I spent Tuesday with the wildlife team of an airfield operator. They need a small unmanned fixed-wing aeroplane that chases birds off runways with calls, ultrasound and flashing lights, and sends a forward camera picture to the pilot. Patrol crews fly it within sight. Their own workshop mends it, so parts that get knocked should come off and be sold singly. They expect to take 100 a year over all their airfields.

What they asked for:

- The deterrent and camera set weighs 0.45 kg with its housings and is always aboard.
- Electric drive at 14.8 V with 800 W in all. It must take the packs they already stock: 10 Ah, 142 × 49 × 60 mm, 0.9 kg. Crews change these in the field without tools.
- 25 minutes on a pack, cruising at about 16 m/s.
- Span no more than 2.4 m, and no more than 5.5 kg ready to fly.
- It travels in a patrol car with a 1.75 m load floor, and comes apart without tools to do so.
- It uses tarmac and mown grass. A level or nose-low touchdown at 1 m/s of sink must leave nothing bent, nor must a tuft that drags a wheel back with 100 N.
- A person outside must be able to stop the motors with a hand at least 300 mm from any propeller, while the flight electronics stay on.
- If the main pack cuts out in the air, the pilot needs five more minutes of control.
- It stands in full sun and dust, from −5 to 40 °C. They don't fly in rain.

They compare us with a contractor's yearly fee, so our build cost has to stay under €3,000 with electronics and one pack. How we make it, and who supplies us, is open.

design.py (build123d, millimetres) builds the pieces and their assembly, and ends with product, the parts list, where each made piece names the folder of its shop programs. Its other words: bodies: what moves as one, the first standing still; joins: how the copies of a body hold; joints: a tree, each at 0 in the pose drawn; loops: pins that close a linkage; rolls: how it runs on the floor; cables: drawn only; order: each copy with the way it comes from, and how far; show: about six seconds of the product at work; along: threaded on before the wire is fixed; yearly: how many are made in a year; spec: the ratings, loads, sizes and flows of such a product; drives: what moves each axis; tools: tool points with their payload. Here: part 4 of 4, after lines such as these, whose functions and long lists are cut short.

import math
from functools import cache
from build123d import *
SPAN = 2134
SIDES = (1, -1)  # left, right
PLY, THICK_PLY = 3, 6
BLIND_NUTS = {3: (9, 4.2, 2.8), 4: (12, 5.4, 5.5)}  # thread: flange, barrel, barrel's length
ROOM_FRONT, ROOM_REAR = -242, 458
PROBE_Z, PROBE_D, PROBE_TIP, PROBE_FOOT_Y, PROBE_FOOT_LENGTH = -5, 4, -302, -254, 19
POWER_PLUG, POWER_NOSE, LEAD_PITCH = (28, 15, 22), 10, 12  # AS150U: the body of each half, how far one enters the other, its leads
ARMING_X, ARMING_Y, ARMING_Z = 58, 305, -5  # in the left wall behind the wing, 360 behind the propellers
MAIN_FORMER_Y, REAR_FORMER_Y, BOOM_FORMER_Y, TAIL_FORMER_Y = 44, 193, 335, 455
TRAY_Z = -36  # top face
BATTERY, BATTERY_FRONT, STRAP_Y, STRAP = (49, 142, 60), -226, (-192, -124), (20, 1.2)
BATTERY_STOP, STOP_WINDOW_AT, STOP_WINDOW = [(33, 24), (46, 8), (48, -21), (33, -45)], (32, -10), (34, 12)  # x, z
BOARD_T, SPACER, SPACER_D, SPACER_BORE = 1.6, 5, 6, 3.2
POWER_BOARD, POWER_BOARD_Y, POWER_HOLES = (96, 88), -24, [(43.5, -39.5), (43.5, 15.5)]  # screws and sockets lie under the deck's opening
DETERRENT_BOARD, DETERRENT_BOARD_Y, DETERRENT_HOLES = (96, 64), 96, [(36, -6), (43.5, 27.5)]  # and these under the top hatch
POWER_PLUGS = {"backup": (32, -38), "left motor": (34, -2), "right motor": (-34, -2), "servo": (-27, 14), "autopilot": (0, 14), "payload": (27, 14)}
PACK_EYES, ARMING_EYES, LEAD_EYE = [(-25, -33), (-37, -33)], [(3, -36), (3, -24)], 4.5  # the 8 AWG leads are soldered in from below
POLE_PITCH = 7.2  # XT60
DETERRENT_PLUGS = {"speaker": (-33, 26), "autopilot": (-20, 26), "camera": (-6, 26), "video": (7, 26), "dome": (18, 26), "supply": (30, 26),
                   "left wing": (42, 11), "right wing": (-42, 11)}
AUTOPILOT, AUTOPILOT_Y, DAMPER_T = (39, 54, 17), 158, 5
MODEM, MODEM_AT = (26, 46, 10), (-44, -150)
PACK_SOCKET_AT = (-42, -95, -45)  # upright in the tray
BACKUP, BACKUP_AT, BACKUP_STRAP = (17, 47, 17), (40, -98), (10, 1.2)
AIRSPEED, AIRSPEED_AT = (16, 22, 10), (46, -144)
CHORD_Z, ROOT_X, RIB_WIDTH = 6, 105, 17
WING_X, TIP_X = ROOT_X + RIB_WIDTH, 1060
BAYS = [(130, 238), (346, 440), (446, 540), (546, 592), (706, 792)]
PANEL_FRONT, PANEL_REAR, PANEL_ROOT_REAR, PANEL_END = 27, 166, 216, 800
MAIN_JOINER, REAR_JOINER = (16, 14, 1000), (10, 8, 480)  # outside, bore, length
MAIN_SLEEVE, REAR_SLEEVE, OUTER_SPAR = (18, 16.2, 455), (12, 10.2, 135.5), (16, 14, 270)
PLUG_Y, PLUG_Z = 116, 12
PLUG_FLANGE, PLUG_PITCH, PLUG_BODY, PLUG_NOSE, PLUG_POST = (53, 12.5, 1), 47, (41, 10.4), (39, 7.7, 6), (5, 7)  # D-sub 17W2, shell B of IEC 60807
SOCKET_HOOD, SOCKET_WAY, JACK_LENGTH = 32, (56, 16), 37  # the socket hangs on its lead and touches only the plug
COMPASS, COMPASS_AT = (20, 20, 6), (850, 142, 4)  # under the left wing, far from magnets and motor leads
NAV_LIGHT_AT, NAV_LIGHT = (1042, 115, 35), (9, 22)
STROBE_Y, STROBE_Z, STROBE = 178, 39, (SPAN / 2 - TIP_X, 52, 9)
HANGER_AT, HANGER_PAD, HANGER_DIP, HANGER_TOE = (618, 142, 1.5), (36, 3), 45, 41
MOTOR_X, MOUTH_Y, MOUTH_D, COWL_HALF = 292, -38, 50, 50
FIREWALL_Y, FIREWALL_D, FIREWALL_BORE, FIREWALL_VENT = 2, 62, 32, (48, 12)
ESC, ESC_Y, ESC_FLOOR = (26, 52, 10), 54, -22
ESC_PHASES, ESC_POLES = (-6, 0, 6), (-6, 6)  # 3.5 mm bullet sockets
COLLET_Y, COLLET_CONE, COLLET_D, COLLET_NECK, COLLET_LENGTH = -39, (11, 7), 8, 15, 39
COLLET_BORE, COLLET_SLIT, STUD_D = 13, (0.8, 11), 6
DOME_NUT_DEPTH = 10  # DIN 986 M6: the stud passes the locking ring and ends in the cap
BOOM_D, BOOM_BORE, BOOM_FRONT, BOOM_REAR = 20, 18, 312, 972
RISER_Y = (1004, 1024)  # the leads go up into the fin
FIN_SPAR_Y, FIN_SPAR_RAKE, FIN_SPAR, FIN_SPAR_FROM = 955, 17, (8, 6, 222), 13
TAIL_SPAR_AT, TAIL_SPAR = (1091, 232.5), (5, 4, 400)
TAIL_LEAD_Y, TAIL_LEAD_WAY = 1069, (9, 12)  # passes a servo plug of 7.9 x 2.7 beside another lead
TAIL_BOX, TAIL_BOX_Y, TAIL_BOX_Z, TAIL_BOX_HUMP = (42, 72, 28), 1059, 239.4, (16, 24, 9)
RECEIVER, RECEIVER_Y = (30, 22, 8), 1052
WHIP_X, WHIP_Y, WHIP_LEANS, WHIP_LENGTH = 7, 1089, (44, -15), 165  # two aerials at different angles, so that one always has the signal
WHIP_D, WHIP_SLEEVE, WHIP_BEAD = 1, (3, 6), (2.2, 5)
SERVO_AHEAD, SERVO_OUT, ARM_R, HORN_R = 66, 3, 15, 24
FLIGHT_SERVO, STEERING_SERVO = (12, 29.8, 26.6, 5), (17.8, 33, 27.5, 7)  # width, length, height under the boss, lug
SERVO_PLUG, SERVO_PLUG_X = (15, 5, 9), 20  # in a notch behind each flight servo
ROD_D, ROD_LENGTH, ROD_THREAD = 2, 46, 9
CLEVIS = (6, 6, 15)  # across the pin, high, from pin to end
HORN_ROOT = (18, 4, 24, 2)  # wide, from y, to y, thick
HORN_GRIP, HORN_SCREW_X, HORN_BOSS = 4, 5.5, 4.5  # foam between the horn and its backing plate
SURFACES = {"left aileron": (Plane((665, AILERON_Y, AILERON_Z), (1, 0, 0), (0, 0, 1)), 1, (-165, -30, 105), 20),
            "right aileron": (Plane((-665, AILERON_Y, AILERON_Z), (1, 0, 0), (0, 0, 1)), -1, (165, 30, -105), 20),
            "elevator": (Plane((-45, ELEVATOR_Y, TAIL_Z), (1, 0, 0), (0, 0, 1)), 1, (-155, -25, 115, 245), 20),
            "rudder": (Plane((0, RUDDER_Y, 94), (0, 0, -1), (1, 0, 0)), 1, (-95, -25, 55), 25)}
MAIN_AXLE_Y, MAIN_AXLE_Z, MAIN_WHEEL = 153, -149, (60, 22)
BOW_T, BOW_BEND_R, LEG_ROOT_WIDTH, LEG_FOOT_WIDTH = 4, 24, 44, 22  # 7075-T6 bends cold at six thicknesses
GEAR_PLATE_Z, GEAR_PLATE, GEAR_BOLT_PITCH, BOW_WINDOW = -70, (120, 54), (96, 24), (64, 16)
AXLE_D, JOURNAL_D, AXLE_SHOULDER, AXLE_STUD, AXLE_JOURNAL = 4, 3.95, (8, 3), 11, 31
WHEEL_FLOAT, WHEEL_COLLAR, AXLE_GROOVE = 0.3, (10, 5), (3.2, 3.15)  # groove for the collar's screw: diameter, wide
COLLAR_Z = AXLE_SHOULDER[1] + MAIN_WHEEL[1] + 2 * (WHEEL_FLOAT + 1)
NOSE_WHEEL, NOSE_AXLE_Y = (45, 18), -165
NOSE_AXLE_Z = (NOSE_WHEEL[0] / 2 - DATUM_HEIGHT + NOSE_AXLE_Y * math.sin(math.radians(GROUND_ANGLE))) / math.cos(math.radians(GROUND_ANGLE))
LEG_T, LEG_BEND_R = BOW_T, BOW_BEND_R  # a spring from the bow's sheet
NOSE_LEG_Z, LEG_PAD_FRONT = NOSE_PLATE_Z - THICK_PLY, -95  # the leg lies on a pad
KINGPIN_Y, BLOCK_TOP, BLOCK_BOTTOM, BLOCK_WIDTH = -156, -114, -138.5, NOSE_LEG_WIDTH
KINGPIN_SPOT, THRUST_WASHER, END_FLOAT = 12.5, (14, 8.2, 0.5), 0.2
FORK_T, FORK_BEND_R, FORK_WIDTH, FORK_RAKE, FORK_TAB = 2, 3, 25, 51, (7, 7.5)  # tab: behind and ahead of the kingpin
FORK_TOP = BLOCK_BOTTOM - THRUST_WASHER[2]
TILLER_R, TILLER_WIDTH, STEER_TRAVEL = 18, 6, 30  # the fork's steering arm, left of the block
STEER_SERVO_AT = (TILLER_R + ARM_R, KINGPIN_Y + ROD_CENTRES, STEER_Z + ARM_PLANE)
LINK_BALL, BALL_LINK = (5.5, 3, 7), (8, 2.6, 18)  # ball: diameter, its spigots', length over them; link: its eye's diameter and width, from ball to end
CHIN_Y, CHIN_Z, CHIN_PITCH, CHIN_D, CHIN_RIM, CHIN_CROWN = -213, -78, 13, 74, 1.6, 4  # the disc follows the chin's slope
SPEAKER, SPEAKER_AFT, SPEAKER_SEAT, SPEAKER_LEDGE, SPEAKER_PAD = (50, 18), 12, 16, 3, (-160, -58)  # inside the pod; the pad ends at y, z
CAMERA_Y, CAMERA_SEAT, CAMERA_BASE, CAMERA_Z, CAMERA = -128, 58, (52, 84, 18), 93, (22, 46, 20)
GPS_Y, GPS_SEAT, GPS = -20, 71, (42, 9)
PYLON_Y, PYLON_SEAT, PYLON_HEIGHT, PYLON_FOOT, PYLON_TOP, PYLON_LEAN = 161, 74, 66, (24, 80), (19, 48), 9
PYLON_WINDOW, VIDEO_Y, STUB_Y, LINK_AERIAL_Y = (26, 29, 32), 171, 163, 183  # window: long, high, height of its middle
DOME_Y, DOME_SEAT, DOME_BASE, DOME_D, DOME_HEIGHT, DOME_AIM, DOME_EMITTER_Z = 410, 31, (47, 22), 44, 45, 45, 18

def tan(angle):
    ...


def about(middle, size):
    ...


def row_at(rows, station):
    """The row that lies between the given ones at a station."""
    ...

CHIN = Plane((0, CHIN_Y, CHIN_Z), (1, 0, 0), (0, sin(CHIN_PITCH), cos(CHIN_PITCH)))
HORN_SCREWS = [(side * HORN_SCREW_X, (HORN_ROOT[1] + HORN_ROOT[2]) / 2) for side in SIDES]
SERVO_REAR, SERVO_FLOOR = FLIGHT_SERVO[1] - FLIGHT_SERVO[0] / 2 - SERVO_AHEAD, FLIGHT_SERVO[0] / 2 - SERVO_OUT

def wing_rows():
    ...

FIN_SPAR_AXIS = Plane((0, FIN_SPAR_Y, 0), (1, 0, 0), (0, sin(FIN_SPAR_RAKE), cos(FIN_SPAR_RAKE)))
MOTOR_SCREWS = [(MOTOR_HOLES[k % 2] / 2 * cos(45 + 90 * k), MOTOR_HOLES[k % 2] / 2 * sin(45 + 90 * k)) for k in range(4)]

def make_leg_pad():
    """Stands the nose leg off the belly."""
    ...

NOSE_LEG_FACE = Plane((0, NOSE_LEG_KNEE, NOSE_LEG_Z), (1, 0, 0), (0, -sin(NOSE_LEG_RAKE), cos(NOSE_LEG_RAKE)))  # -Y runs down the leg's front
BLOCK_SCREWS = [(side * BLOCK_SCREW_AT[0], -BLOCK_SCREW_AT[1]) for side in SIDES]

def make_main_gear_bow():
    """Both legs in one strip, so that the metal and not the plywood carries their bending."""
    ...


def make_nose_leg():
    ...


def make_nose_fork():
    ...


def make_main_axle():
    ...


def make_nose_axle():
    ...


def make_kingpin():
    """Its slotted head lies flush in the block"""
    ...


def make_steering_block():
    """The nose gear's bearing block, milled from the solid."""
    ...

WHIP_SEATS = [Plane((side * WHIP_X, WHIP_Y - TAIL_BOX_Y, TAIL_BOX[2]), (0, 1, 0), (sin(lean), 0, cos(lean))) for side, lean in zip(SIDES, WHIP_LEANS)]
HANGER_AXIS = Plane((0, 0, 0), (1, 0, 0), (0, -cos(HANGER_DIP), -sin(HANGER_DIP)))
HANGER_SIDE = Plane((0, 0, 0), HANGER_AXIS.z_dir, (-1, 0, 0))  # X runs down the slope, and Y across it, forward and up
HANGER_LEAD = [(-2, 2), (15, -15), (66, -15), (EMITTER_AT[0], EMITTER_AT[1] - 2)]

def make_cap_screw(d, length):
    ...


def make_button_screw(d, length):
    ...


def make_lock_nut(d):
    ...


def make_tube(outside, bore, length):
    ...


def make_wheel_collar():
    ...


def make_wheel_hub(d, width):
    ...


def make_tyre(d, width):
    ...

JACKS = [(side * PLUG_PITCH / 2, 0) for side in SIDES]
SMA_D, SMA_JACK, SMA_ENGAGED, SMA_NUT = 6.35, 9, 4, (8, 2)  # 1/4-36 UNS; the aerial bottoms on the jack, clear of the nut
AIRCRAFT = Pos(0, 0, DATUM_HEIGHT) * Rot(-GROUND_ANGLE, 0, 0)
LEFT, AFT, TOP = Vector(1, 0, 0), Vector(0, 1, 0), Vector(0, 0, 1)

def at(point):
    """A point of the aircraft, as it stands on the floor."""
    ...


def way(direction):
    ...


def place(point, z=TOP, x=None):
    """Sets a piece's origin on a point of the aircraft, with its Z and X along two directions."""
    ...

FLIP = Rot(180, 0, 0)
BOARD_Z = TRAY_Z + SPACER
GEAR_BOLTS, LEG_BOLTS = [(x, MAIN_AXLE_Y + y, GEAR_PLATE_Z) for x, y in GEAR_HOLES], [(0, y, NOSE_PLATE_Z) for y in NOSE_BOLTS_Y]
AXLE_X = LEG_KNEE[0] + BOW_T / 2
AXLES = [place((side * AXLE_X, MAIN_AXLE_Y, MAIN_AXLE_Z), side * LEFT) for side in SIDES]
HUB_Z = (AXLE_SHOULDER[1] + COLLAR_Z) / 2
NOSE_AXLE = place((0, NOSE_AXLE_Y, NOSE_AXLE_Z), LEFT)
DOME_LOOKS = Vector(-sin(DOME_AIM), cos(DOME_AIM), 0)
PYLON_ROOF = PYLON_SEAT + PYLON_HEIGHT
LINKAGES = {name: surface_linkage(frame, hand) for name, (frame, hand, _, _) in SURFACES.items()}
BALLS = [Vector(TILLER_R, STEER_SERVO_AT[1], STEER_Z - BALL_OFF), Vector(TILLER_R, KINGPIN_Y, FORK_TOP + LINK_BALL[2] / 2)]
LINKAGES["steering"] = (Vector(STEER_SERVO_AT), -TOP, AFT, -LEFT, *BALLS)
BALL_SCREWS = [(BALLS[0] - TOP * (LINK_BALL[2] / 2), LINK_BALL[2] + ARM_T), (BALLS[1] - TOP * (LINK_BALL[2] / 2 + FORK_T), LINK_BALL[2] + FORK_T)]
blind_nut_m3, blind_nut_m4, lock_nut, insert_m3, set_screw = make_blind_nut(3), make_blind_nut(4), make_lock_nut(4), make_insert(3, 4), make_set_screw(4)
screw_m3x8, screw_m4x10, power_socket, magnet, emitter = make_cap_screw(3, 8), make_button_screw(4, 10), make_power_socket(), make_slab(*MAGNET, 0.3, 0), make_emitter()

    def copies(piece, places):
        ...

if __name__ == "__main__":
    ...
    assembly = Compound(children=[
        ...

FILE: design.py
        *copies(make_cap_screw(2, 12), [place(head, -TOP) for head, _ in BALL_SCREWS]),  # Link screw
        *copies(make_lock_nut(2), [place(head + TOP * grip) for head, grip in BALL_SCREWS]),  # Link nut
        # landing gear
        place((0, MAIN_AXLE_Y, 0)) * make_main_gear_bow(),  # Main gear bow-1
        *copies(screw_m4x10, [place((x, y, z - BOW_T), -TOP) for x, y, z in GEAR_BOLTS]),  # Gear bolt
        *copies(make_main_axle(), AXLES),  # Main axle
        *copies(lock_nut, [axle * Pos(0, 0, -BOW_T) * FLIP for axle in AXLES]),  # Lock nut
        *copies(make_wheel_hub(*MAIN_WHEEL), [axle * Pos(0, 0, HUB_Z) for axle in AXLES]),  # Main hub
        *copies(make_tyre(*MAIN_WHEEL), [axle * Pos(0, 0, HUB_Z) for axle in AXLES]),  # Main tyre
        *copies(make_wheel_collar(), [axle * Pos(0, 0, COLLAR_Z) for axle in AXLES]),  # Wheel collar
        *copies(set_screw, [axle * Pos(AXLE_GROOVE[0] / 2 + 4, 0, COLLAR_Z + WHEEL_COLLAR[1] / 2) * Rot(0, 90, 0) for axle in AXLES]),  # Set screw
        place((0, 0, NOSE_LEG_Z)) * make_leg_pad(),  # Leg pad-1
        AIRCRAFT * make_nose_leg(),  # Nose leg-1
        *copies(make_button_screw(4, 16), [place((x, y, NOSE_LEG_Z - LEG_T), -TOP) for x, y, _ in LEG_BOLTS]),  # Leg bolt
        AIRCRAFT * make_steering_block(),  # Steering block-1
        *copies(screw_m4x10, [AIRCRAFT * NOSE_LEG_FACE.location * Pos(x, y, -LEG_T) * FLIP for x, y in BLOCK_SCREWS]),  # Block screw
        place((0, KINGPIN_Y, FORK_TOP)) * make_kingpin(),  # Kingpin-1
        place((0, KINGPIN_Y, FORK_TOP)) * make_tube(*THRUST_WASHER),  # Thrust washer-1
        place((0, KINGPIN_Y, FORK_TOP)) * make_nose_fork(),  # Nose fork-1
        place((0, KINGPIN_Y, FORK_TOP - FORK_T), -TOP) * screw_m4x10,  # Fork screw-1
        NOSE_AXLE * Pos(0, 0, -FORK_WIDTH / 2) * make_nose_axle(),  # Nose axle-1
        NOSE_AXLE * Pos(0, 0, FORK_WIDTH / 2) * lock_nut,  # Lock nut-3
        NOSE_AXLE * make_wheel_hub(*NOSE_WHEEL),  # Nose hub-1
        NOSE_AXLE * make_tyre(*NOSE_WHEEL),  # Nose tyre-1
    ])


# ---------------------------------------------------------------- product

GREY, ORANGE, BLACK, WHITE = "#7f8588 plastic", "#f2691e plastic", "#1a1a1a plastic", "#eeeae2 plastic"
HANDS = ("left", "right")


def numbered(name, *numbers):
    return [f"{name}-{n}" for n in numbers]


def run(name, first, count):
    return numbered(name, *range(first, first + count))


def made(names, material, finish):
    return {name: {"folder": name.lower().replace(" ", "_"), "material": material, "finish": finish} for name in names.split(", ")}


def unit(bought, grams, finish=BLACK, material="ABS", **more):
    return {"bought": bought, "grams": grams, "finish": finish, "material": material, **more}


def carbon(outside, bore, length, more=""):
    return unit(f"carbon fibre tube {outside} x {bore} x {length}{more}", round(math.pi / 4 * (outside ** 2 - bore ** 2) * length * 1.5e-3), material="carbon fibre")


def thread(d, pitch, start, end, male=False):
    return {"male": male, "d": d, "pitch": pitch, "from": list(start), "to": list(end)}


MOTOR = "brushless outrunner motor 3536, 800 rpm/V, 14.8 V 400 W, two ball bearings"
FLIGHT_SERVO_NAME = "servo 29.8 x 12 x 29.6, metal gears, 6 V, 0.33 N m"
STEERING_SERVO_NAME = "servo 33 x 17.8 x 30.5, metal gears, 6 V, 0.47 N m"
ADAPTER, HINGE_NAME, BALL_LINK_NAME = "collet propeller adapter for a 5 mm shaft, M6", "barbed nylon hinge point 2.5 x 32", "ball link M2 with a 5.5 mm ball"
PIECES = {
    **made("Left pod half, Right pod half, Nose hatch, Deck, Left wing, Right wing, Left wing panel, Right wing panel, Left aileron, Right aileron, "
           "Left fin half, Right fin half, Rudder, Tailplane, Tailplane panel, Elevator, Controller hatch", "foam", GREY),
    **made("Top hatch", "foam", ORANGE),
    **made("Damper pad", "foam", BLACK),
    **made("Main former, Rear former, Boom former, Tail former, Battery tray, Avionics tray, Root plate, Gear plate, Backing plate, "
           "Battery stop, Keel, Gear bearer, Tail plate", "plywood", "plywood"),
    **made("Firewall", "plywood", "black paint"),
    **made("Nose plate, Leg pad", "plywood", "#7f8588 paint"),
    **made("Main gear bow", "aluminium 7075-T6", "aluminium"),
    **made("Nose leg", "aluminium 7075-T6", "#e6e3dc paint"),
    **made("Steering block", "aluminium 6061-T6", "#e6e3dc paint"),
    **made("Nose fork", "steel C45", "#e6e3dc paint"),
    **made("Motor mount", "aluminium 5052-H32", "black anodised"),
    **made("Main axle, Kingpin", "alloy steel 42CrMo4", "zinc steel"),
    **made("Nose axle", "stainless steel 303", "stainless steel"),
    **made("Pushrod", "stainless steel 304", "stainless steel"),
    **made("Left root rib, Right root rib, Fin socket, Tail saddle, Tail skid, Skid toe, Pylon, Pylon cover, Boom clamp", "ASA", ORANGE),
    **made("Tail box, Dome, Dome base, Chin horn", "ASA", "#9a9fa2 plastic"),
    **made("Camera base, Probe foot", "ASA", WHITE),
    **made("Camera bracket, Hanger", "ASA", BLACK),
    **made("Power board, Deterrent board", "FR4", "green"),
    "Main joiner": carbon(*MAIN_JOINER), "Rear joiner": carbon(*REAR_JOINER), "Main sleeve": carbon(*MAIN_SLEEVE), "Rear sleeve": carbon(*REAR_SLEEVE),
    "Outer spar": carbon(*OUTER_SPAR), "Fin spar": carbon(*FIN_SPAR), "Tail spar": carbon(*TAIL_SPAR), "Boom": carbon(BOOM_D, BOOM_BORE, BOOM_REAR - BOOM_FRONT, ", notched at both ends"),
    "Motor stator": unit(MOTOR, 58, material="steel", threads=[thread(3, 0.5, (x, y, 0), (x, y, 5.5)) for x, y in MOTOR_SCREWS]),
    "Motor rotor": unit(MOTOR, 44, material="steel"),
    "Left propeller": unit("three-blade propeller 10 x 6, right-hand", 24, material="PA6-GF30"),
    "Right propeller": unit("three-blade propeller 10 x 6, left-hand", 24, material="PA6-GF30"),
    "Prop collet": unit(ADAPTER, 3, "black anodised", "aluminium", threads=[thread(STUD_D, 1, (0, 0, COLLET_LENGTH), (0, 0, COLLET_NECK + 2), True)]),
    "Drive washer": unit(ADAPTER, 6, "black anodised", "aluminium"),
    "Speed controller": unit("brushless speed controller 40 A, 14.8 V, sensorless, with low-voltage cut-off and bullet sockets", 34, "#20458c plastic"),
    "Flight servo": unit(FLIGHT_SERVO_NAME, 17), "Flight servo arm": unit(FLIGHT_SERVO_NAME, 2, WHITE, "PA6"),
    "Steering servo": unit(STEERING_SERVO_NAME, 29), "Steering servo arm": unit(STEERING_SERVO_NAME, 2, WHITE, "PA6"),
    "Servo plug": unit("keyed plug and socket, 3 poles, 2 A", 1, WHITE, "PA6"),
    "Hinge pin leaf": unit(HINGE_NAME, 0.2, GREY, "PA6"), "Hinge eye leaf": unit(HINGE_NAME, 0.1, GREY, "PA6"),
    "Control horn": unit("nylon control horn 20 high, for two M2 screws", 1.3, ORANGE, "PA6"),
    "Horn plate": unit("nylon backing plate of a control horn", 1, GREY, "PA6",
                       threads=[thread(2, 0.4, (x, y, -HORN_GRIP / 2), (x, y, HORN_GRIP / 2 + HORN_ROOT[3])) for x, y in HORN_SCREWS]),
    "Wheel collar": unit("wheel collar 4 x 10 x 5, tapped M3", 2.4, "nickel", "steel",
                         threads=[thread(3, 0.5, (WHEEL_COLLAR[0] / 2, 0, WHEEL_COLLAR[1] / 2), (AXLE_D / 2, 0, WHEEL_COLLAR[1] / 2))]),
    "Board spacer": unit("nylon spacer 3.2 x 6 x 5", 0.1, WHITE, "PA6"),
    "Clevis": unit("nylon clevis M2", 0.4, WHITE, "PA6", threads=[thread(2, 0.4, (0, 0, CLEVIS[2]), (0, 0, 8.5))]),
    "Ball link": unit(BALL_LINK_NAME, 0.4, BLACK, "PA6", threads=[thread(2, 0.4, (0, 0, BALL_LINK[2]), (0, 0, BALL_LINK[2] - ROD_THREAD + 1))]),
    "Link ball": unit(BALL_LINK_NAME, 0.6, "nickel", "brass"),
    "Main hub": unit("model aircraft wheel 60 x 22", 7, "#a8a8a8 plastic", "PA6"), "Main tyre": unit("model aircraft wheel 60 x 22", 11, "black rubber", "rubber"),
    "Nose hub": unit("model aircraft wheel 45 x 18", 4, "#a8a8a8 plastic", "PA6"), "Nose tyre": unit("model aircraft wheel 45 x 18", 6, "black rubber", "rubber"),
    "Battery": unit("protected lithium polymer battery 4S2P 14.8 V 10 Ah, with a 100 A BMS and thermistor", 900, "#2d5fa8 plastic", "PVC"),
    "Backup battery": unit("protected lithium polymer battery 3S 11.1 V 0.3 Ah, with a 10 A BMS and thermistor", 28, "#2d5fa8 plastic", "PVC"),
    "Battery strap": unit("hook-and-loop strap 20 x 300", 4, "black fabric", "fabric"), "Backup strap": unit("hook-and-loop strap 10 x 130", 1, "black fabric", "fabric"),
    "Autopilot": unit("autopilot 5 V with gyros, barometer and 14 servo outputs", 40, "#3a3d40 plastic"),
    "Satellite receiver": unit("GNSS receiver 5 V", 20), "Compass": unit("three-axis magnetometer 5 V, CAN", 4),
    "Data radio": unit("data radio 868 MHz 5 V", 14), "Data aerial": unit("right-angle aerial 868 MHz with a 6.5 spigot and a coaxial lead", 5),
    "Receiver": unit("radio control receiver 2.4 GHz 5 V", 6), "Whip aerial": unit("wire whip aerial 2.4 GHz with a coaxial lead", 1, "#8c8578 plastic"),
    "Airspeed sensor": unit("differential pressure sensor 5 V", 4), "Pitot tube": unit("pitot-static tube 4 x 61 with a collar", 3, "aluminium", "aluminium"),
    "Camera": unit("video camera 12 V 2 W", 32, threads=[thread(2, 0.4, (side * CAMERA[0] / 2, 0, 0), (side * (CAMERA[0] / 2 - 5), 0, 0)) for side in SIDES]),
    "Video transmitter": unit("video transmitter 5.8 GHz 12 V 3 W", 14, threads=[thread(SMA_D, 0.7, (0, 0, SMA_JACK), (0, 0, 0), True)]),
    "Video aerial": unit("stub aerial 5.8 GHz, SMA", 4, threads=[thread(SMA_D, 0.7, (0, 0, 0), (0, 0, SMA_ENGAGED))]),
    "Aerial nut": unit("SMA bulkhead nut 1/4-36", 0.4, "brass", "brass", threads=[thread(SMA_D, 0.7, (0, 0, 0), (0, 0, SMA_NUT[1]))]),
    "Loudspeaker": unit("weatherproof loudspeaker 50 mm, 8 ohm 10 W", 70),
    "Ultrasonic emitter": unit("ultrasonic transducer 16 mm, 25 kHz, 24 V", 3),
    "Red light": unit("navigation light, red LED 12 V 0.3 W", 2, "#e8707a plastic", "PC"), "Green light": unit("navigation light, green LED 12 V 0.3 W", 2, "#7fdc96 plastic", "PC"),
    "Strobe": unit("strobe light, white LED 12 V 3 W", 4, "#fafafa plastic", "PC"),
    "Wing socket": unit("D-sub socket 17W2, 40 A power contacts, in a slim hood", 17),
    "Wing plug": unit("D-sub plug 17W2, 40 A power contacts, with M3 posts", 12, threads=[thread(3, 0.5, (x, y, 0), (x, y, PLUG_POST[1])) for x, y in JACKS]),
    "Jack screw": unit("knurled thumb screw M3 x 37 for a D-sub hood", 2.5, "nickel", "steel", threads=[thread(3, 0.5, (0, 0, 8 - JACK_LENGTH), (0, 0, -JACK_LENGTH), True)]),
    "Pack socket": unit("AS150U socket, 70 A, 140 A peak", 13, material="PA6"), "Pack plug": unit("AS150U anti-spark plug, 70 A, 140 A peak", 13, material="PA6"),
    "Arming socket": unit("AS150U socket for the arming loop, 70 A, 140 A peak", 13, material="PA6"),
    "Arming plug": unit("AS150U anti-spark loop plug, 70 A, 140 A peak, the motors' stop switch", 20, "#c0281e plastic", "PA6"),
    "Hatch magnet": unit("N42 block magnet 20 x 5 x 3, 22 N", 2.2, "nickel", "steel"),
    "Disc magnet": {"bought": "MAGNET 6x3"},
    "Cable tie": unit("cable tie 2.5 x 100", 0.3, material="PA6", flexible=True),
    "Blind nut M3": unit("blind nut M3", 0.6, "zinc steel", "steel", threads=[thread(3, 0.5, (0, 0, 1), (0, 0, -BLIND_NUTS[3][2]))]),
    "Blind nut M4": unit("blind nut M4", 1.2, "zinc steel", "steel", threads=[thread(4, 0.7, (0, 0, 1), (0, 0, -BLIND_NUTS[4][2]))]),
    "Wing screw": unit("knurled nylon thumb screw M4 x 30", 2, material="PA6", threads=[thread(4, 0.7, (0, 0, 0), (0, 0, -30), True)]),
    "Tail screw": unit("nylon socket screw M3 x 40", 0.4, material="PA6", threads=[thread(3, 0.5, (0, 0, 0), (0, 0, -40), True)]),
    "Prop washer": {"bought": "ISO7089 M6", "finish": "blackened steel"}, "Thrust washer": unit("thrust washer 8.2 x 14 x 0.5", 0.1, WHITE, "acetal (POM)"),
    "Prop nut": unit("self-locking dome nut DIN 986 M6", 3.5, "blackened steel", "steel", threads=[thread(STUD_D, 1, (0, 0, 0), (0, 0, DOME_NUT_DEPTH))]),
    # steel screws without a lock nut go in with thread-locking compound, which is not listed as a join
    "Mount screw": {"bought": "ISO4762 M3x8"}, "Motor screw": {"bought": "ISO7380 M3x6"}, "Board screw": {"bought": "ISO7380 M3x12"},
    "Boom bolt": {"bought": "ISO4762 M3x16"}, "Gear bolt": {"bought": "ISO7380 M4x10"}, "Saddle screw": {"bought": "ISO7380 M3x10"}, "Horn screw": {"bought": "ISO7045 M2x8"},
    "Leg bolt": {"bought": "ISO7380 M4x16"}, "Block screw": {"bought": "ISO7380 M4x10"}, "Fork screw": {"bought": "ISO7380 M4x10"}, "Cover screw": {"bought": "TAPPING 2.2x9.5"},
    "Clevis screw": {"bought": "ISO4762 M2x10"}, "Clevis nut": {"bought": "ISO10511 M2"}, "Camera screw": {"bought": "ISO4762 M2x6"}, "Set screw": {"bought": "ISO4026 M3x4"},
    "Link screw": {"bought": "ISO4762 M2x12"}, "Link nut": {"bought": "ISO10511 M2"},
    "Toe screw": {"bought": "ISO4762 M2x10"}, "Toe nut": {"bought": "ISO10511 M2"}, "Dome screw": {"bought": "TAPPING 2.2x6.5"},
    "Tapping screw": {"bought": "TAPPING 2.9x9.5"}, "Backing screw": {"bought": "TAPPING 2.9x16"}, "Servo screw": {"bought": "TAPPING 2.2x6.5"},
    "Lock nut": {"bought": "ISO10511 M4"}, "Jam nut": {"bought": "ISO4032 M2"}, "Insert M3": {"bought": "INSERT M3x4"}, "Insert M4": {"bought": "INSERT M4x6"},
}

BODIES, JOINTS, LOOPS, DRIVES, JOINS = {"airframe": []}, [], [], [], []


def join(how, one, *others):
    JOINS.extend([other, one, how] for other in others)


def hinge(name, on, point, axis, copies, travel=None):
    BODIES[name] = copies
    JOINTS.append({"name": name, "type": "hinge", "on": on, "moves": name, "at": at(point), "axis": way(axis), **({"range": [-travel, travel]} if travel else {})})


def put(copies, direction=None, travel=30, **more):
    return {"put": [copies] if isinstance(copies, str) else copies, **({"from": way(direction), "travel": travel} if direction else {}), **more}


def moves(*steps):
    """Straight moves along the aircraft's axes, as it stands on the floor."""
    return [list(Vector(way(step)) * step.length) for step in steps]


def group(name, steps, direction, travel=30, **more):
    """Built aside, then put in."""
    return [{"group": name, "steps": steps}, put("@" + name, direction, travel, **more)]


# propellers and main wheels: at 14.8 V each motor takes 27 A and pulls 16 N at 9,300 rpm; on a full pack, 32 A at 10,000 rpm
for n, (hand, side) in enumerate(zip(HANDS, SIDES), 1):
    hinge(f"{hand} propeller", "airframe", (side * MOTOR_X, 0, CHORD_Z), -AFT,
          [f"{piece}-{n}" for piece in ("Motor rotor", "Prop collet", "Drive washer", "Prop washer", "Prop nut")] + [f"{hand.title()} propeller-1"])
    DRIVES.append({"joint": f"{hand} propeller", "by": [f"Motor stator-{n}", f"Motor rotor-{n}"], "rated": 0.3, "peak": 0.36, "speed": 60000, "brake": False})
    join("clamp", f"Motor rotor-{n}", f"Prop collet-{n}")  # the nut closes the slit through a cone, not across it
    hinge(f"{hand} wheel", "airframe", (side * (AXLE_X + HUB_Z), MAIN_AXLE_Y, MAIN_AXLE_Z), LEFT, [f"Main hub-{n}", f"Main tyre-{n}"])

# control surfaces: each servo works its surface through a pushrod
CARRIERS = {"left aileron": "Left wing-1", "right aileron": "Right wing-1", "elevator": "Tailplane-1", "rudder": "Left fin half-1"}
SURFACE_STEPS, first_hinge = {}, 1


def rod_steps(n, ends, direction):
    """A pushrod is made up with its jam nuts and its two ends, and then put in."""
    *_, start, end = list(LINKAGES.values())[n - 1]
    rod = [put(copies, outward, 10) for k, outward in enumerate((start - end, end - start)) for copies in (f"Jam nut-{2 * n - 1 + k}", ends[k])]
    return group(f"pushrod {n}", [put(f"Pushrod-{n}"), *rod], direction, 20)


def link_steps(n, out):
    shaft = list(LINKAGES.values())[n - 1][1]
    return [*rod_steps(n, run("Clevis", 2 * n - 1, 2), out), put(run("Clevis screw", 2 * n - 1, 2), shaft, 12), put(run("Clevis nut", 2 * n - 1, 2), path=moves(-shaft * 4.5, out * 30))]


for n, (name, (frame, _, stations, travel)) in enumerate(SURFACES.items(), 1):
    surface, out = name.capitalize() + "-1", -frame.z_dir
    fixed, moving = run("Hinge pin leaf", first_hinge, len(stations)), run("Hinge eye leaf", first_hinge, len(stations))
    horn, plate, screws = f"Control horn-{n}", f"Horn plate-{n}", run("Horn screw", 2 * n - 1, 2)
    first_hinge += len(stations)
    hinge(name, "airframe", frame.origin, frame.x_dir, [surface, horn, plate, *screws, *moving], travel)
    join("glue", surface, horn, plate, *moving)
    join("glue", CARRIERS[name], f"Flight servo-{n}", *fixed)
    join("glue", f"Flight servo-{n}", f"Servo plug-{n}")
    SURFACE_STEPS[name] = [*group(name, [put(surface), put(horn, out, 15), put(plate, -out, 15), put(screws, out, 12),
                                         *[put(list(pair), -frame.y_dir, 20) for pair in zip(fixed, moving)]], frame.y_dir, 70),
                           put([f"Flight servo-{n}", f"Flight servo arm-{n}"], out, 25), put(f"Servo plug-{n}", out, 20), *link_steps(n, out)]

hinge("steering", "airframe", (0, KINGPIN_Y, BLOCK_BOTTOM), TOP,
      ["Kingpin-1", "Thrust washer-1", "Nose fork-1", "Fork screw-1", "Link ball-2", "Link screw-2", "Link nut-2", "Nose axle-1", "Lock nut-3"], STEER_TRAVEL)
hinge("nose wheel", "steering", (0, NOSE_AXLE_Y, NOSE_AXLE_Z), LEFT, ["Nose hub-1", "Nose tyre-1"])


def servo_drive(name, case, arm, rated, peak, speed, lever, riders=()):
    top, shaft, *_ = LINKAGES[name]
    hinge(f"{name} servo", "airframe", top, shaft, [arm, *riders])
    DRIVES.append({"joint": name, "by": [case, arm], "rated": round(rated * lever, 2), "peak": round(peak * lever, 2), "speed": round(speed / lever), "brake": False})


for n, name in enumerate(SURFACES, 1):
    _, shaft, _, _, start, end = LINKAGES[name]
    servo_drive(name, f"Flight servo-{n}", f"Flight servo arm-{n}", 0.27, 0.33, 500, HORN_R / ARM_R)
    hinge(f"{name} pushrod", f"{name} servo", start, shaft, [f"Pushrod-{n}", *[copy for piece in ("Clevis", "Jam nut", "Clevis screw", "Clevis nut") for copy in run(piece, 2 * n - 1, 2)]])
    LOOPS.append({"between": [f"{name} pushrod", name], "at": at(end), "axis": way(shaft)})

servo_drive("steering", "Steering servo-1", "Steering servo arm-1", 0.39, 0.47, 430, TILLER_R / ARM_R, ["Link ball-1", "Link screw-1", "Link nut-1"])
BODIES["steering pushrod"] = ["Pushrod-5", *run("Ball link", 1, 2), *run("Jam nut", 9, 2)]
JOINTS.append({"name": "steering pushrod", "type": "ball", "on": "steering servo", "moves": "steering pushrod", "at": at(BALLS[0]), "axis": way(TOP)})
LOOPS.append({"between": ["steering pushrod", "steering"], "type": "ball", "at": at(BALLS[1])})

# pod
POD = ("Left pod half-1", "Right pod half-1")
join("glue", POD[0], POD[1], "Arming socket-1", "Root plate-1", "Hatch magnet-7")
join("glue", POD[1], "Root plate-2", "Hatch magnet-9")
for half in POD:
    join("glue", half, "Main former-1", "Rear former-1", "Boom former-1", "Tail former-1", "Battery tray-1", "Battery stop-1", "Gear plate-1", "Nose plate-1",
         "Chin horn-1", "Loudspeaker-1", "Probe foot-1", "Dome base-1", *numbered("Hatch magnet", 1, 3, 5))
join("glue", "Main former-1", "Battery tray-1", "Avionics tray-1", *run("Root plate", 1, 2))
join("glue", "Rear former-1", "Avionics tray-1", *run("Root plate", 1, 2))
for plate in ("Gear plate-1", "Avionics tray-1", "Main former-1", "Rear former-1"):
    join("glue", plate, *run("Gear bearer", 1, 2))
for plate in ("Nose plate-1", "Battery tray-1", "Main former-1"):
    join("glue", plate, *run("Keel", 1, 2))
for plate, nuts in (("Battery tray-1", run("Blind nut M3", 1, 4)), ("Avionics tray-1", run("Blind nut M3", 5, 4)), ("Firewall-1", run("Blind nut M3", 9, 4)),
                    ("Firewall-2", run("Blind nut M3", 13, 4)), ("Boom former-1", run("Blind nut M3", 17, 2)), ("Gear plate-1", run("Blind nut M4", 1, 4)),
                    ("Nose plate-1", run("Blind nut M4", 5, 2)), ("Tail plate-1", run("Blind nut M3", 19, 2))):
    join("glue", plate, *nuts)
for n, fitting in enumerate(("Boom clamp-1", "Tail saddle-1", "Tail saddle-1"), 1):
    join("press", fitting, f"Insert M3-{n}")  # all inserts are knurled and melted in
for use in ("Arming", "Pack"):
    join("press", f"{use} socket-1", f"{use} plug-1")  # it is pulled out by hand
join("tie", "Battery-1", *run("Battery strap", 1, 2))
join("tie", "Battery tray-1", *run("Battery strap", 1, 2))
for held in ("Backup battery-1", "Battery tray-1"):
    join("tie", held, "Backup strap-1")
join("glue", "Avionics tray-1", "Damper pad-1")
join("glue", "Damper pad-1", "Autopilot-1")
join("glue", "Battery tray-1", "Battery stop-1", "Airspeed sensor-1", "Data radio-1", "Pack socket-1")
join("glue", "Left wing-1", "Compass-1")
join("glue", "Probe foot-1", "Pitot tube-1")
join("glue", "Nose plate-1", "Leg pad-1")
join("glue", "Dome-1", "Ultrasonic emitter-3")
join("glue", "Nose hatch-1", "Deck-1", *numbered("Hatch magnet", 8, 10))
join("glue", "Deck-1", "Satellite receiver-1", "Hatch magnet-2")
join("glue", "Top hatch-1", *numbered("Hatch magnet", 4, 6))
join("glue", "Pylon-1", "Data aerial-1")
for n in range(1, 11, 2):
    join("magnet", f"Hatch magnet-{n}", f"Hatch magnet-{n + 1}")

# tail
FIN = ("Left fin half-1", "Right fin half-1")
join("glue", *FIN)
for half in FIN:
    join("glue", half, "Fin socket-1", "Fin spar-1", "Tail saddle-1", "Tail skid-1")
join("glue", "Fin spar-1", "Fin socket-1", "Tail saddle-1")
join("clamp", "Boom-1", "Boom clamp-1")
join("glue", "Boom-1", "Fin socket-1", "Tail skid-1")
join("glue", "Tailplane-1", "Tailplane panel-1", "Tail spar-1", "Receiver-1")
join("glue", "Tail plate-1", "Tailplane-1", "Tailplane panel-1", "Tail spar-1")
join("glue", "Tail box-1", *run("Whip aerial", 1, 2))


def wing_steps(n, hand, side):
    wing, panel, rib, light = f"{hand.title()} wing-1", f"{hand.title()} wing panel-1", f"{hand.title()} root rib-1", ("Red light-1", "Green light-1")[n - 1]
    outboard, aim = side * LEFT, HANGER_AXIS.z_dir.rotate(Axis.Z, -side * HANGER_TOE)
    join("glue", wing, panel, rib, light, *[f"{piece}-{n}" for piece in ("Main sleeve", "Rear sleeve", "Outer spar", "Firewall", "Strobe")])
    join("glue", panel, *[f"{piece}-{n}" for piece in ("Main sleeve", "Firewall", "Hanger")], *run("Disc magnet", 4 * n - 3, 2))
    join("glue", f"Controller hatch-{n}", f"Speed controller-{n}", *run("Disc magnet", 4 * n - 1, 2))
    for k in (4 * n - 3, 4 * n - 2):
        join("magnet", f"Disc magnet-{k}", f"Disc magnet-{k + 2}")
    join("glue", rib, *[f"{piece}-{n}" for piece in ("Main sleeve", "Rear sleeve", "Wing plug")])
    join("glue", f"Main sleeve-{n}", f"Outer spar-{n}")
    join("press", rib, f"Insert M4-{n}")
    join("glue", f"Hanger-{n}", f"Ultrasonic emitter-{n}")
    join("tie", f"Hanger-{n}", f"Cable tie-{n}")
    return [put(wing), *group(f"{hand} spar", [put(f"Main sleeve-{n}"), put(f"Outer spar-{n}", outboard, 70)], -TOP, 70), put(f"Rear sleeve-{n}", -TOP, 40),
            *group(f"{hand} firewall", [put(f"Firewall-{n}"), put(run("Blind nut M3", 5 + 4 * n, 4), AFT, 8)], -TOP, 50),
            put(panel, -TOP, 70), put(run("Disc magnet", 4 * n - 3, 2), -TOP, 20),
            *group(f"{hand} controller", [put(f"Controller hatch-{n}"), put([f"Speed controller-{n}", *run("Disc magnet", 4 * n - 1, 2)], TOP, 10)], -TOP),
            *group(f"{hand} rib", [put(rib), put([f"Insert M4-{n}", f"Wing plug-{n}"], -outboard)], -outboard),
            *group(f"{hand} motor", [put([f"Motor stator-{n}", f"Motor rotor-{n}"]), put(f"Motor mount-{n}", AFT, 10), put(run("Motor screw", 4 * n - 3, 4), AFT, 10)], -AFT, 50),
            put(run("Mount screw", 4 * n - 3, 4), -AFT, 50), *SURFACE_STEPS[f"{hand} aileron"],
            *group(f"{hand} hanger", [put(f"Hanger-{n}"), put(f"Ultrasonic emitter-{n}", aim, 15), put(f"Cable tie-{n}", in_place="tied")], -TOP, 20),
            put(light, -AFT, 20), put(f"Strobe-{n}", outboard, 10)]


def rigging_steps(n, hand, side):
    """The joiners bottom in the left wing and come with it. Each wing is screwed fast before its lead is plugged in from inside."""
    more, travel = ([put("Compass-1", -TOP, 15), put(["Main joiner-1", "Rear joiner-1"], -LEFT, 410)], 620) if hand == "left" else ([], 410)
    return [*group(f"{hand} wing", wing_steps(n, hand, side) + more, side * LEFT, travel), put(f"Wing screw-{n}", -side * LEFT, 34),
            put(f"Wing socket-{n}", -side * LEFT), put(run("Jack screw", 2 * n - 1, 2), -side * LEFT, 40)]


def board_steps(board, first, aft):
    """A board comes down through its hatch, and then along the pod to its place."""
    return [put(run("Board spacer", first, 4), TOP, 10), put(board, path=moves(TOP * 20, AFT * aft, TOP * 110)), put(run("Board screw", first, 4), TOP, 15)]


def main_wheel_steps(n, side):
    outboard = side * LEFT
    return [put(f"Main axle-{n}", outboard, 15), put(f"Lock nut-{n}", -outboard, 12), put([f"Main hub-{n}", f"Main tyre-{n}"], outboard, 40),
            put(f"Wheel collar-{n}", outboard, 12), put(f"Set screw-{n}", AFT, 8)]


ORDER = [
    put(POD[0]),
    *group("frame", [put("Main former-1"),
                     *group("battery tray", [put("Battery tray-1"), put([*run("Blind nut M3", 1, 4), *run("Keel", 1, 2)], -TOP, 8), put("Battery stop-1", -AFT, 8),
                                             put(["Airspeed sensor-1", "Data radio-1", "Pack socket-1"], TOP)], -AFT, 10),
                     *group("avionics tray", [put("Avionics tray-1"), put(run("Blind nut M3", 5, 4), -TOP, 8), put("Damper pad-1", TOP), put("Autopilot-1", TOP)], AFT, 10),
                     put([*run("Root plate", 1, 2), *run("Gear bearer", 1, 2)], AFT, 10), put("Rear former-1", AFT, 10),
                     *group("gear plate", [put("Gear plate-1"), put(run("Blind nut M4", 1, 4), TOP, 10)], -TOP, 10)], -LEFT, 110),
    *group("boom former", [put("Boom former-1"), put(run("Blind nut M3", 17, 2), AFT, 8),
                           *group("boom clamp", [put("Boom clamp-1"), put("Insert M3-1", -TOP, 8)], -AFT, 10), put(run("Mount screw", 9, 2), -AFT, 12)], -LEFT, 80),
    put(["Tail former-1", "Loudspeaker-1"], -LEFT, 50),
    put(POD[1], -LEFT, 110),
    *group("nose plate", [put("Nose plate-1"), put(run("Blind nut M4", 5, 2), TOP, 10), put("Leg pad-1", -TOP, 10)], -TOP),
    put(numbered("Hatch magnet", 1, 3, 5, 7, 9), TOP, 40),
    *board_steps("Power board-1", 1, -30), *board_steps("Deterrent board-1", 5, 45), put("Arming socket-1", LEFT, 40),
    *group("probe", [put("Probe foot-1"), put("Pitot tube-1", -AFT, 45)], -AFT, 40),
    put("Chin horn-1", -CHIN.z_dir),
    *group("dome", [put("Dome-1"), put("Ultrasonic emitter-3", DOME_LOOKS, 15), put("Dome base-1", -TOP, 10),
                    *[put(f"Dome screw-{n}", side * TOP.cross(DOME_LOOKS), 12) for n, side in enumerate(SIDES, 1)]], TOP, 20),
    *group("main gear", [put("Main gear bow-1"), *main_wheel_steps(1, 1), *main_wheel_steps(2, -1)], -TOP, 40), put(run("Gear bolt", 1, 4), -TOP, 30),
    *group("nose gear", [put("Nose leg-1"), put("Steering block-1", NOSE_LEG_FACE.z_dir, 10), put(run("Block screw", 1, 2), -NOSE_LEG_FACE.z_dir, 15),
                         put("Kingpin-1", TOP), put("Thrust washer-1", -TOP, 8), put("Nose fork-1", -TOP, 10), put("Fork screw-1", -TOP, 12),
                         put(["Nose hub-1", "Nose tyre-1"], AFT, 50), put("Nose axle-1", -LEFT, 35), put("Lock nut-3", LEFT, 10)], -TOP),
    put(run("Leg bolt", 1, 2), -TOP, 20),
    put(["Steering servo-1", "Steering servo arm-1"], -TOP, 40), put(run("Servo screw", 1, 2), -TOP, 20),
    *rod_steps(5, [[f"Ball link-{n}", f"Link ball-{n}"] for n in (1, 2)], -AFT),
    put(run("Link screw", 1, 2), -TOP, 14), put(run("Link nut", 1, 2), path=moves(TOP * 3.5, -AFT * 20)),

    *group("tail", [put(FIN[0]),
                    *group("fin frame", [put("Fin socket-1"), put("Boom-1", -AFT, 110), put("Tail skid-1", AFT), put("Fin spar-1", FIN_SPAR_AXIS.z_dir, 20),
                                         *group("saddle", [put("Tail saddle-1"), put(run("Insert M3", 2, 2), TOP, 8)], FIN_SPAR_AXIS.z_dir)], -LEFT),
                    put(FIN[1], -LEFT), put("Skid toe-1", -TOP, 15), put("Toe screw-1", LEFT, 12), put("Toe nut-1", -LEFT, 10), *SURFACE_STEPS["rudder"],
                    *group("tailplane", [put("Tailplane-1"), put(["Tailplane panel-1", "Tail spar-1"], -TOP, 15),
                                         *group("tail plate", [put("Tail plate-1"), put(run("Blind nut M3", 19, 2), TOP, 8)], -TOP, 15),
                                         *SURFACE_STEPS["elevator"], put("Receiver-1", TOP, 10)], TOP), put(run("Saddle screw", 1, 2), -TOP, 15),
                    *group("tail box", [put("Tail box-1"), *[put(f"Whip aerial-{n}", seat.z_dir, 12) for n, seat in enumerate(WHIP_SEATS, 1)]], TOP),
                    put(run("Tail screw", 1, 2), TOP, 50)], AFT, 190),
    put("Boom bolt-1", TOP, 70),
    *[step for n, (hand, side) in enumerate(zip(HANDS, SIDES), 1) for step in rigging_steps(n, hand, side)],
    put("Battery-1", path=moves(AFT * 14, TOP * 130)), put("Backup battery-1", TOP, 120),
    put([*run("Battery strap", 1, 2), "Backup strap-1"], in_place="wound"), put("Pack plug-1", TOP, 15),
    *group("nose hatch", [put("Deck-1"), put("Satellite receiver-1", TOP, 15), put("Hatch magnet-2", -TOP, 8),
                          *group("camera", [put("Camera base-1"), put("Camera bracket-1", TOP, 10), put("Tapping screw-1", -TOP, 25), put("Camera-1", TOP),
                                            put("Camera screw-1", LEFT, 8), put("Camera screw-2", -LEFT, 8)], TOP, 20),
                          put("Backing plate-1", -TOP, 10), put(run("Backing screw", 1, 2), -TOP, 20), put("Nose hatch-1", -TOP), put(numbered("Hatch magnet", 8, 10), -TOP, 8)], TOP, 80),
    *group("top hatch", [put("Top hatch-1"), put(numbered("Hatch magnet", 4, 6), -TOP, 8),
                         *group("pylon", [put("Pylon-1"), put("Video transmitter-1", -TOP, 80), put("Aerial nut-1", TOP, 12), put(["Video aerial-1", "Data aerial-1"], TOP, 12),
                                          put("Pylon cover-1", -LEFT, 10), put(run("Cover screw", 1, 2), -LEFT, 12)], TOP, 10),
                         put("Backing plate-2", -TOP, 25), put(run("Backing screw", 3, 2), -TOP, 30)], TOP, 50),
    *[put(pieces, -AFT, 40) for pieces in (run("Prop collet", 1, 2) + run("Drive washer", 1, 2), ["Left propeller-1", "Right propeller-1"], run("Prop washer", 1, 2), run("Prop nut", 1, 2))],
    put("Arming plug-1", LEFT, 15),
]

# Supply: a protected 4S lithium polymer pack, 14.8 V 10 Ah (100 A), gives 59 A (69 A peak) through an AS150U plug, 8 AWG leads and the power board's shunt
#   motor rail 14.8 V 54 A (64 A peak): arming plug (AS150U; pulling it stops both motors) - then for each motor, 27 A (32 A peak):
#       40 A fuse - XT60 - 10 AWG leads - wing plug - 40 A speed controller - three phases
#       servo rail 6 V 5 A: converter - autopilot's servo rail - five servos, 0.9 A each at stall, with their pulse lines
#       avionics rail 5 V 2 A: converter - autopilot's sockets - satellite receiver, compass, airspeed sensor, data radio, control receiver; both throttle lines
#   payload rail 12 V 2.5 A: 3 A fuse - converter - deterrent board - loudspeaker (class-D bridge), ultrasonic emitters (bridge driver),
#       navigation lights and strobes (a low-side switch each), camera, video transmitter
RED, DARK, AMBER, HOSE = "#c0281e rubber", "black rubber", "#d98a1f rubber", "#dfe6e8 rubber"
PAIR, SERVO_LEAD, THIN = (RED, DARK), (DARK, RED, AMBER), 1
MAIN_LEAD, MOTOR_LEAD = 5, 3.5  # 8 and 10 AWG aircraft wire
CABLES = []


def cable(d, cores, *corners, side=1, across=(0.3, 0.2, 1)):
    """One core, or a ribbon of several, in straight runs between rounded corners; side -1 lays it on the right."""
    cores = [cores] if isinstance(cores, str) else cores
    points, wide = [Vector(side * x, y, z) for x, y, z in corners], d * (len(cores) + 3)
    through = [(points[0], points[1] - points[0])]
    for before, corner, after in zip(points, points[1:], points[2:]):
        come, go = corner - before, after - corner
        room = min(come.length / (1 if before is points[0] else 2), go.length / (1 if after is points[-1] else 2))
        back = min(wide * max(tan(come.get_angle(go) / 2), 0.5), room)
        through += [(corner - come.normalized() * back, come), (corner + go.normalized() * back, go)]
    through.append((points[-1], points[-1] - points[-2]))
    runs, across = [[] for _ in cores], Vector(side * across[0], *across[1:])
    for point, heading in [a for a, b in zip(through, through[1:]) if (b[0] - a[0]).length > 1] + through[-1:]:
        across = heading.cross(across).cross(heading).normalized()
        for k, run in enumerate(runs):
            run.append(["airframe", at(point + across * d * (k - (len(cores) - 1) / 2)), way(heading)])
    CABLES.extend({"d": d, "finish": finish, "through": run} for finish, run in zip(cores, runs))


def plug(name, z, board=POWER_PLUGS, dx=0, dy=0):
    """From a board's socket up to a height."""
    x, y = board[name][0] + dx, board[name][1] + dy + (POWER_BOARD_Y if board is POWER_PLUGS else DETERRENT_BOARD_Y)
    return [(x, y, BOARD_Z + BOARD_T), (x, y, z)]


def under_board(eye, z):
    """From a lead's eye in the power board down to a height."""
    return [(eye[0], POWER_BOARD_Y + eye[1], height) for height in (BOARD_Z, z)]


def servo_plug(name, *xs, y=SERVO_PLUG[1] / 2):
    """Points along a flight servo's plug, from its end nearer the horn."""
    frame, hand, _, _ = SURFACES[name]
    return [frame.from_local_coords((hand * (SERVO_PLUG_X + x), SERVO_REAR + y, 0)) for x in xs]


def payload_plug(name, z):
    return plug(name, z, DETERRENT_PLUGS)


def pilot_socket(column, row, z):
    """From a height down into a socket on the autopilot."""
    x, y = column * 8.5, AUTOPILOT_Y + (row - 1.5) * 9
    return [(x, y, z), (x, y, TRAY_Z + DAMPER_T + AUTOPILOT[2] - 4)]


def servo_rail(x, reach=14):
    """Out of the servo rail on the autopilot's back."""
    y, z = AUTOPILOT_Y + AUTOPILOT[1] / 2 - 4, TRAY_Z + DAMPER_T + AUTOPILOT[2] / 2
    return [(x, y, z), (x, y + reach, z)]


SOCKET_X, ESC_Z = ROOT_X - SOCKET_HOOD, ESC_FLOOR + ESC[2] / 2
ESC_FRONT, ESC_REAR = about(ESC_Y, ESC[1])
BATTERY_LEAD_Z, BILGE_Z = TRAY_Z + BATTERY[2] - 6, -56
PACK_LOOP = 36  # the pack's leads loop out behind it, so that its plug pulls free
for pole, colour, pack_eye, arming_eye in zip(SIDES, (RED, DARK), PACK_EYES, ARMING_EYES):
    apart = pole * LEAD_PITCH / 2
    x, y, z = Vector(PACK_SOCKET_AT) + AFT * apart
    outlet = Vector(-apart, BATTERY_FRONT + BATTERY[1], BATTERY_LEAD_Z)
    turn, high = outlet + AFT * (PACK_LOOP - apart), BATTERY_LEAD_Z + 6 - pole * 4
    cable(MAIN_LEAD, colour, outlet, turn, (x, turn.Y, high), (x, y, high), (x, y, z + 2 * POWER_PLUG[2]))
    low = BILGE_Z - 10 + pole * 3
    cable(MAIN_LEAD, colour, (x, y, z), (x, y, low), *under_board(pack_eye, low)[::-1])
    x, y, low = 3 - apart / 2, ARMING_Y + apart, BILGE_Z - pole * 3
    cable(MAIN_LEAD, RED, *under_board(arming_eye, low), (x, MAIN_FORMER_Y - 20, low), (x, REAR_FORMER_Y + 20, low), (x + 20, y, ARMING_Z - 34), (x + 20, y, ARMING_Z), (ARMING_X, y, ARMING_Z))
    x, z, beside, ahead = AIRSPEED_AT[0] + pole * 3, PROBE_Z + pole * 1.3, STOP_WINDOW_AT[0], BATTERY_FRONT - PLY - 5
    cable(2.4, HOSE, (0, ROOM_FRONT + 1, z), (0, ahead, z), (beside, ahead, z), (beside, -205, z), (x, -175, TRAY_Z + 6), (x, AIRSPEED_AT[1] - AIRSPEED[1] / 2, TRAY_Z + 6))

for name in SURFACES:
    cable(THIN, SERVO_LEAD, *servo_plug(name, -4, y=0), *servo_plug(name, -4, 0), across=tuple(SURFACES[name][0].z_dir))

for side in SIDES:
    # the controller's leads have a loop each, so that it comes out with its hatch before it is unplugged
    for pole, colour, dx in zip(SIDES, (RED, DARK), ESC_POLES):
        y, x, z = PLUG_Y - pole * 15, MOTOR_X + dx, -2 - pole * 2
        cable(MOTOR_LEAD, colour, *plug("left motor", z, dx=pole * POLE_PITCH / 2), (38 + pole * 3, 40, z), (48 + pole * 3, 80, z), (50, y, PLUG_Z), (SOCKET_X, y, PLUG_Z), side=side)
        cable(MOTOR_LEAD, colour, (WING_X, y, PLUG_Z), (150, y, PLUG_Z), (185, 146 - pole * 3, PLUG_Z), (225, 108 - pole * 4, PLUG_Z), (x, 108 - pole * 4, PLUG_Z),
              (x, 102 - pole * 2, ESC_Z), (x, ESC_REAR - 1, ESC_Z), side=side)
    for dx in ESC_PHASES:
        x = MOTOR_X + dx
        cable(2.4, DARK, (x, ESC_FRONT + 1, ESC_Z), (x, ESC_FRONT - 9, ESC_Z), (x, ESC_FRONT - 9, 0), (x, ESC_Y, 0), (x, ESC_Y, CHORD_Z + 12),
              (MOTOR_X + dx / 2, FIREWALL_Y + 14, CHORD_Z + 12), (MOTOR_X + dx / 2, 0, CHORD_Z + 12), side=side)
    # in the pod: throttle and aileron lines, and the lights' and emitter's loom
    cable(2.6, AMBER, *servo_rail(13, 20), (13, REAR_FORMER_Y + 8, -2), (46, 168, -2), (50, PLUG_Y + 4, PLUG_Z), (SOCKET_X, PLUG_Y + 4, PLUG_Z), side=side)
    cable(2.6, DARK, *payload_plug("left wing", -2), (56, PLUG_Y - 4, PLUG_Z), (SOCKET_X, PLUG_Y - 4, PLUG_Z), side=side)
    # in the wing: throttle, aileron servo, emitter, navigation light, strobe
    cable(THIN, (DARK, AMBER), (WING_X, PLUG_Y - 8, PLUG_Z), (150, PLUG_Y - 8, PLUG_Z + 4), (185, 146, PLUG_Z + 4), (225, PLUG_Y - 8, PLUG_Z), (MOTOR_X, PLUG_Y - 8, PLUG_Z), (MOTOR_X, 101, ESC_Z), (MOTOR_X, ESC_REAR, ESC_Z), side=side)
    outward = lambda y, lane, z: [(WING_X, y, PLUG_Z), (BAYS[1][0] + 20, y + 6, PLUG_Z), (BAYS[1][1] - 20, lane, z)]
    turn, servo = servo_plug("left aileron", SERVO_PLUG[0] + 12, SERVO_PLUG[0])
    cable(THIN, SERVO_LEAD, *outward(PLUG_Y + 1, 151, 9), (turn.X, 152, 9), turn, servo, side=side)
    down_hanger = [Vector(HANGER_AT) + HANGER_SIDE.from_local_coords(corner).rotate(Axis.Z, -HANGER_TOE) for corner in HANGER_LEAD]
    cable(THIN, PAIR, *outward(PLUG_Y - 2, 146, 11), (HANGER_AT[0] - 10, 150, 11), *down_hanger, side=side)
    tip = lambda y: [(x, y, row_at(wing_rows(), x)[3] + lift) for x, lift in ((PANEL_END + 10, 2), (880, 0), (960, 0), (1025, 0))]
    cable(THIN, PAIR, *outward(PLUG_Y + 4, 153.5, 8.2), *tip(153.5), (NAV_LIGHT_AT[0] + 0.5, 154, NAV_LIGHT_AT[2] - 1), Vector(NAV_LIGHT_AT) + (0, NAV_LIGHT[0] / 2, -1), side=side)
    cable(THIN, PAIR, *outward(PLUG_Y + 7, 155.5, 8.2), *tip(155.5), (TIP_X, 155.5, STROBE_Z - 2), side=side)

for side, seat in zip(SIDES, WHIP_SEATS):
    whip = Vector(0, TAIL_BOX_Y, TAIL_BOX_Z) + seat.origin
    cable(1.2, DARK, (side * 8, RECEIVER_Y + RECEIVER[1] / 2, TAIL_BOX_Z + 4), (side * 8, WHIP_Y, TAIL_BOX_Z + 4), whip - seat.z_dir * 13, whip - seat.z_dir * WHIP_SLEEVE[1])

# the compass, through the left wing's plug
compass_x, compass_z = COMPASS_AT[0], COMPASS_AT[2] + COMPASS[2] / 2
cable(2, DARK, *pilot_socket(1, 2, 2)[::-1], (40, PLUG_Y + 9, PLUG_Z), (SOCKET_X, PLUG_Y + 9, PLUG_Z))
cable(2, DARK, *outward(PLUG_Y + 10, 154.5, 11), (PANEL_END - 30, 154.5, 11), (PANEL_END - 10, 154.5, 8), (compass_x, 155, compass_z), (compass_x, COMPASS_AT[1] + COMPASS[1] / 2, compass_z))

# through the boom, on either side of the skid's shank: rudder and elevator servos from the servo rail, the receiver from a 5 V socket
down_boom = lambda x, z, rise: [(x, BOOM_FRONT - 30, z), (x, BOOM_REAR - 30, z), (x, RISER_Y[0] + rise, z), (x, RISER_Y[0] + rise, 36)]
up_fin = lambda x: [(x, RISER_Y[0] + 12, 116), (x, TAIL_LEAD_Y, 180)]
turn, servo = servo_plug("rudder", SERVO_PLUG[0] + 15, SERVO_PLUG[0])
cable(THIN, SERVO_LEAD, *servo_rail(-3, 30), *down_boom(-4.5, -2, 16), turn, servo)
turn, servo = servo_plug("elevator", SERVO_PLUG[0] + 8, SERVO_PLUG[0])
cable(THIN, SERVO_LEAD, *servo_rail(0, 30), *down_boom(-4.5, 2, 8), *up_fin(turn.X), turn, servo)
cable(THIN, SERVO_LEAD, *pilot_socket(1, 3, -4)[::-1], *down_boom(4.5, 0, 8), *up_fin(2), (2, TAIL_LEAD_Y + 1, TAIL_BOX_Z + 6), (2, RECEIVER_Y + RECEIVER[1] / 2, TAIL_BOX_Z + 6))

# in the pod
steering_lead = (STEER_SERVO_AT[0], STEER_SERVO_AT[1] + STEERING_SERVO[1] - STEERING_SERVO[0] / 2, STEER_SERVO_AT[2] + 24)
cable(THIN, SERVO_LEAD, *servo_rail(7, 18), (34, REAR_FORMER_Y + 6, -18), (50, 172, -18), (50, 150, -52), (28, 70, -52), (STEER_SERVO_AT[0], -40, steering_lead[2]), steering_lead)
cable(1.8, PAIR, *plug("servo", -4), (-34, 60, -4), (-30, 170, -8), (-30, REAR_FORMER_Y + 16, -18), *servo_rail(-8, 28)[::-1])
cable(2.6, DARK, *plug("autopilot", -4), (-8, 70, -4), *pilot_socket(-1, 0, -4))
cable(1.6, PAIR, *plug("payload", -6), *payload_plug("supply", -6)[::-1])
backup_lead = (BACKUP_AT[0], BACKUP_AT[1] + BACKUP[1] / 2 - 5)
cable(1.6, PAIR, (*backup_lead, TRAY_Z + BACKUP[2]), (*backup_lead, 0), *plug("backup", 0)[::-1])
cable(2.4, DARK, *payload_plug("autopilot", 2), *pilot_socket(-1, 1, 2))
cable(2.4, DARK, (*MODEM_AT, TRAY_Z + MODEM[2]), (*MODEM_AT, 0), (-60, -100, 4), (-56, 30, 25), (-30, 110, 25), *pilot_socket(-1, 2, 25))
cable(2.4, DARK, (*AIRSPEED_AT, TRAY_Z + AIRSPEED[2]), (*AIRSPEED_AT, 18), (30, 60, 25), (20, 100, 25), *pilot_socket(1, 0, 6))
# the leads to both hatches lie loose, so that a hatch lifts clear before it is unplugged
cable(3, DARK, (0, GPS_Y, GPS_SEAT), (0, GPS_Y, 32), (8, -64, 32), (36, -50, 32), (24, 20, 30), (8, 110, 30), *pilot_socket(1, 1, 16))
cable(1.4, PAIR, CHIN.from_local_coords((0, SPEAKER_AFT + 15, SPEAKER_SEAT + SPEAKER[1] - 2)), (-4, SPEAKER_PAD[0] - 10, -47), (-64, -125, -46), (-66, -60, -46), (-66, -20, -10), (-50, 30, -10), *payload_plug("speaker", -10)[::-1])
cable(2.2, RED, (0, CAMERA_Y + 15, CAMERA_Z + CAMERA[2] / 2 + 2), (0, CAMERA_Y + 15, CAMERA_Z + 20), (0, CAMERA_Y + 32, CAMERA_Z + 20), (0, CAMERA_Y + 34, 81), (0, CAMERA_Y + 19, 79),
      (0, CAMERA_Y + 19, 34), (-24, -60, 34), (-6, 0, 22), (-6, 50, -1), *payload_plug("camera", -1)[::-1])
cable(2.2, RED, *payload_plug("video", 40), (14, 80, 42), (40, 84, 44), (36, 140, 46), (-2, PYLON_Y + 15, 52), (-2, PYLON_Y + 15, PYLON_SEAT + PYLON_WINDOW[2] - PYLON_WINDOW[1] / 2 - 1))
cable(2, "#b08d57 plastic", (MODEM_AT[0], MODEM_AT[1] - 14, TRAY_Z + MODEM[2]), (MODEM_AT[0], MODEM_AT[1] - 14, 6), (-62, -100, 9), (-56, 30, 29), (-30, 140, 30), (2.5, PYLON_Y + 15, 44), (2.5, PYLON_Y + 15, 78), (6.2, PYLON_Y + 16, 88),
      (6.2, PYLON_Y + 17, 122), (0, LINK_AERIAL_Y, PYLON_ROOF - 6))
dome_emitter = Vector(0, DOME_Y, DOME_SEAT + DOME_BASE[1] + DOME_EMITTER_Z)
cable(THIN, PAIR, *payload_plug("dome", -4), (42, 230, -4), (42, BOOM_FORMER_Y + 14, 4), (16, DOME_Y - 16, 15), (0, DOME_Y, 16), dome_emitter, dome_emitter + DOME_LOOKS * (DOME_D / 2 - 8))

product = {
    "name": "Bird-deterrent fixed-wing drone",
    "yearly": 100,
    "pieces": PIECES,
    "bodies": BODIES,
    "joins": JOINS,
    "joints": JOINTS,
    "loops": LOOPS,
    "drives": DRIVES,
    # the payload is the built-in set of emitters, camera and lights, which the mass already counts; it stands at the loudspeaker's mouth
    "tools": [{"on": "Chin horn-1", "at": at((0, CHIN_Y, CHIN_Z)), "payload_kg": 0.45}],
    "rolls": {"along": [0, -1, 0], "wheels": [["left wheel", "Main tyre-1"], ["right wheel", "Main tyre-2"], ["nose wheel", "Nose tyre-1"]]},
    "cables": CABLES,
    "order": ORDER,
    "show": [{"move": {"left aileron": 20, "right aileron": -20, "elevator": 20, "rudder": 25, "steering": 30}, "seconds": 0.8},
             {"move": {"left aileron": -20, "right aileron": 20, "elevator": -20, "rudder": -25, "steering": -30}, "seconds": 1.2},
             {"move": {"left aileron": 0, "right aileron": 0, "elevator": 0, "rudder": 0, "steering": 0, "left propeller": 720, "right propeller": -720}, "seconds": 1},
             {"light": True, "seconds": 0.4},
             {"move": {"left propeller": 4320, "right propeller": -4320, "roll": 700, "elevator": 12}, "seconds": 2.8, "steady": True}],
    # the loads are a landing at 1 m/s of sink on the main wheels, the same on the nose wheel alone, and a tuft against the nose wheel
    "spec": {"grams": 4200, "size": [SPAN, None, None], "volts": 14.8, "watts": 800,
             "loads": [{"on": "Main gear bow-1", "newtons": 195, "way": [0, 0, -1], "at": at((0, MAIN_AXLE_Y + 15, GEAR_PLATE_Z))},
                       {"on": "Nose axle-1", "newtons": 250, "way": [0, 0, 1], "at": at((0, NOSE_AXLE_Y, NOSE_AXLE_Z))},
                       {"on": "Nose axle-1", "newtons": 100, "way": [0, 1, 0], "at": at((0, NOSE_AXLE_Y, NOSE_AXLE_Z))}]},
}
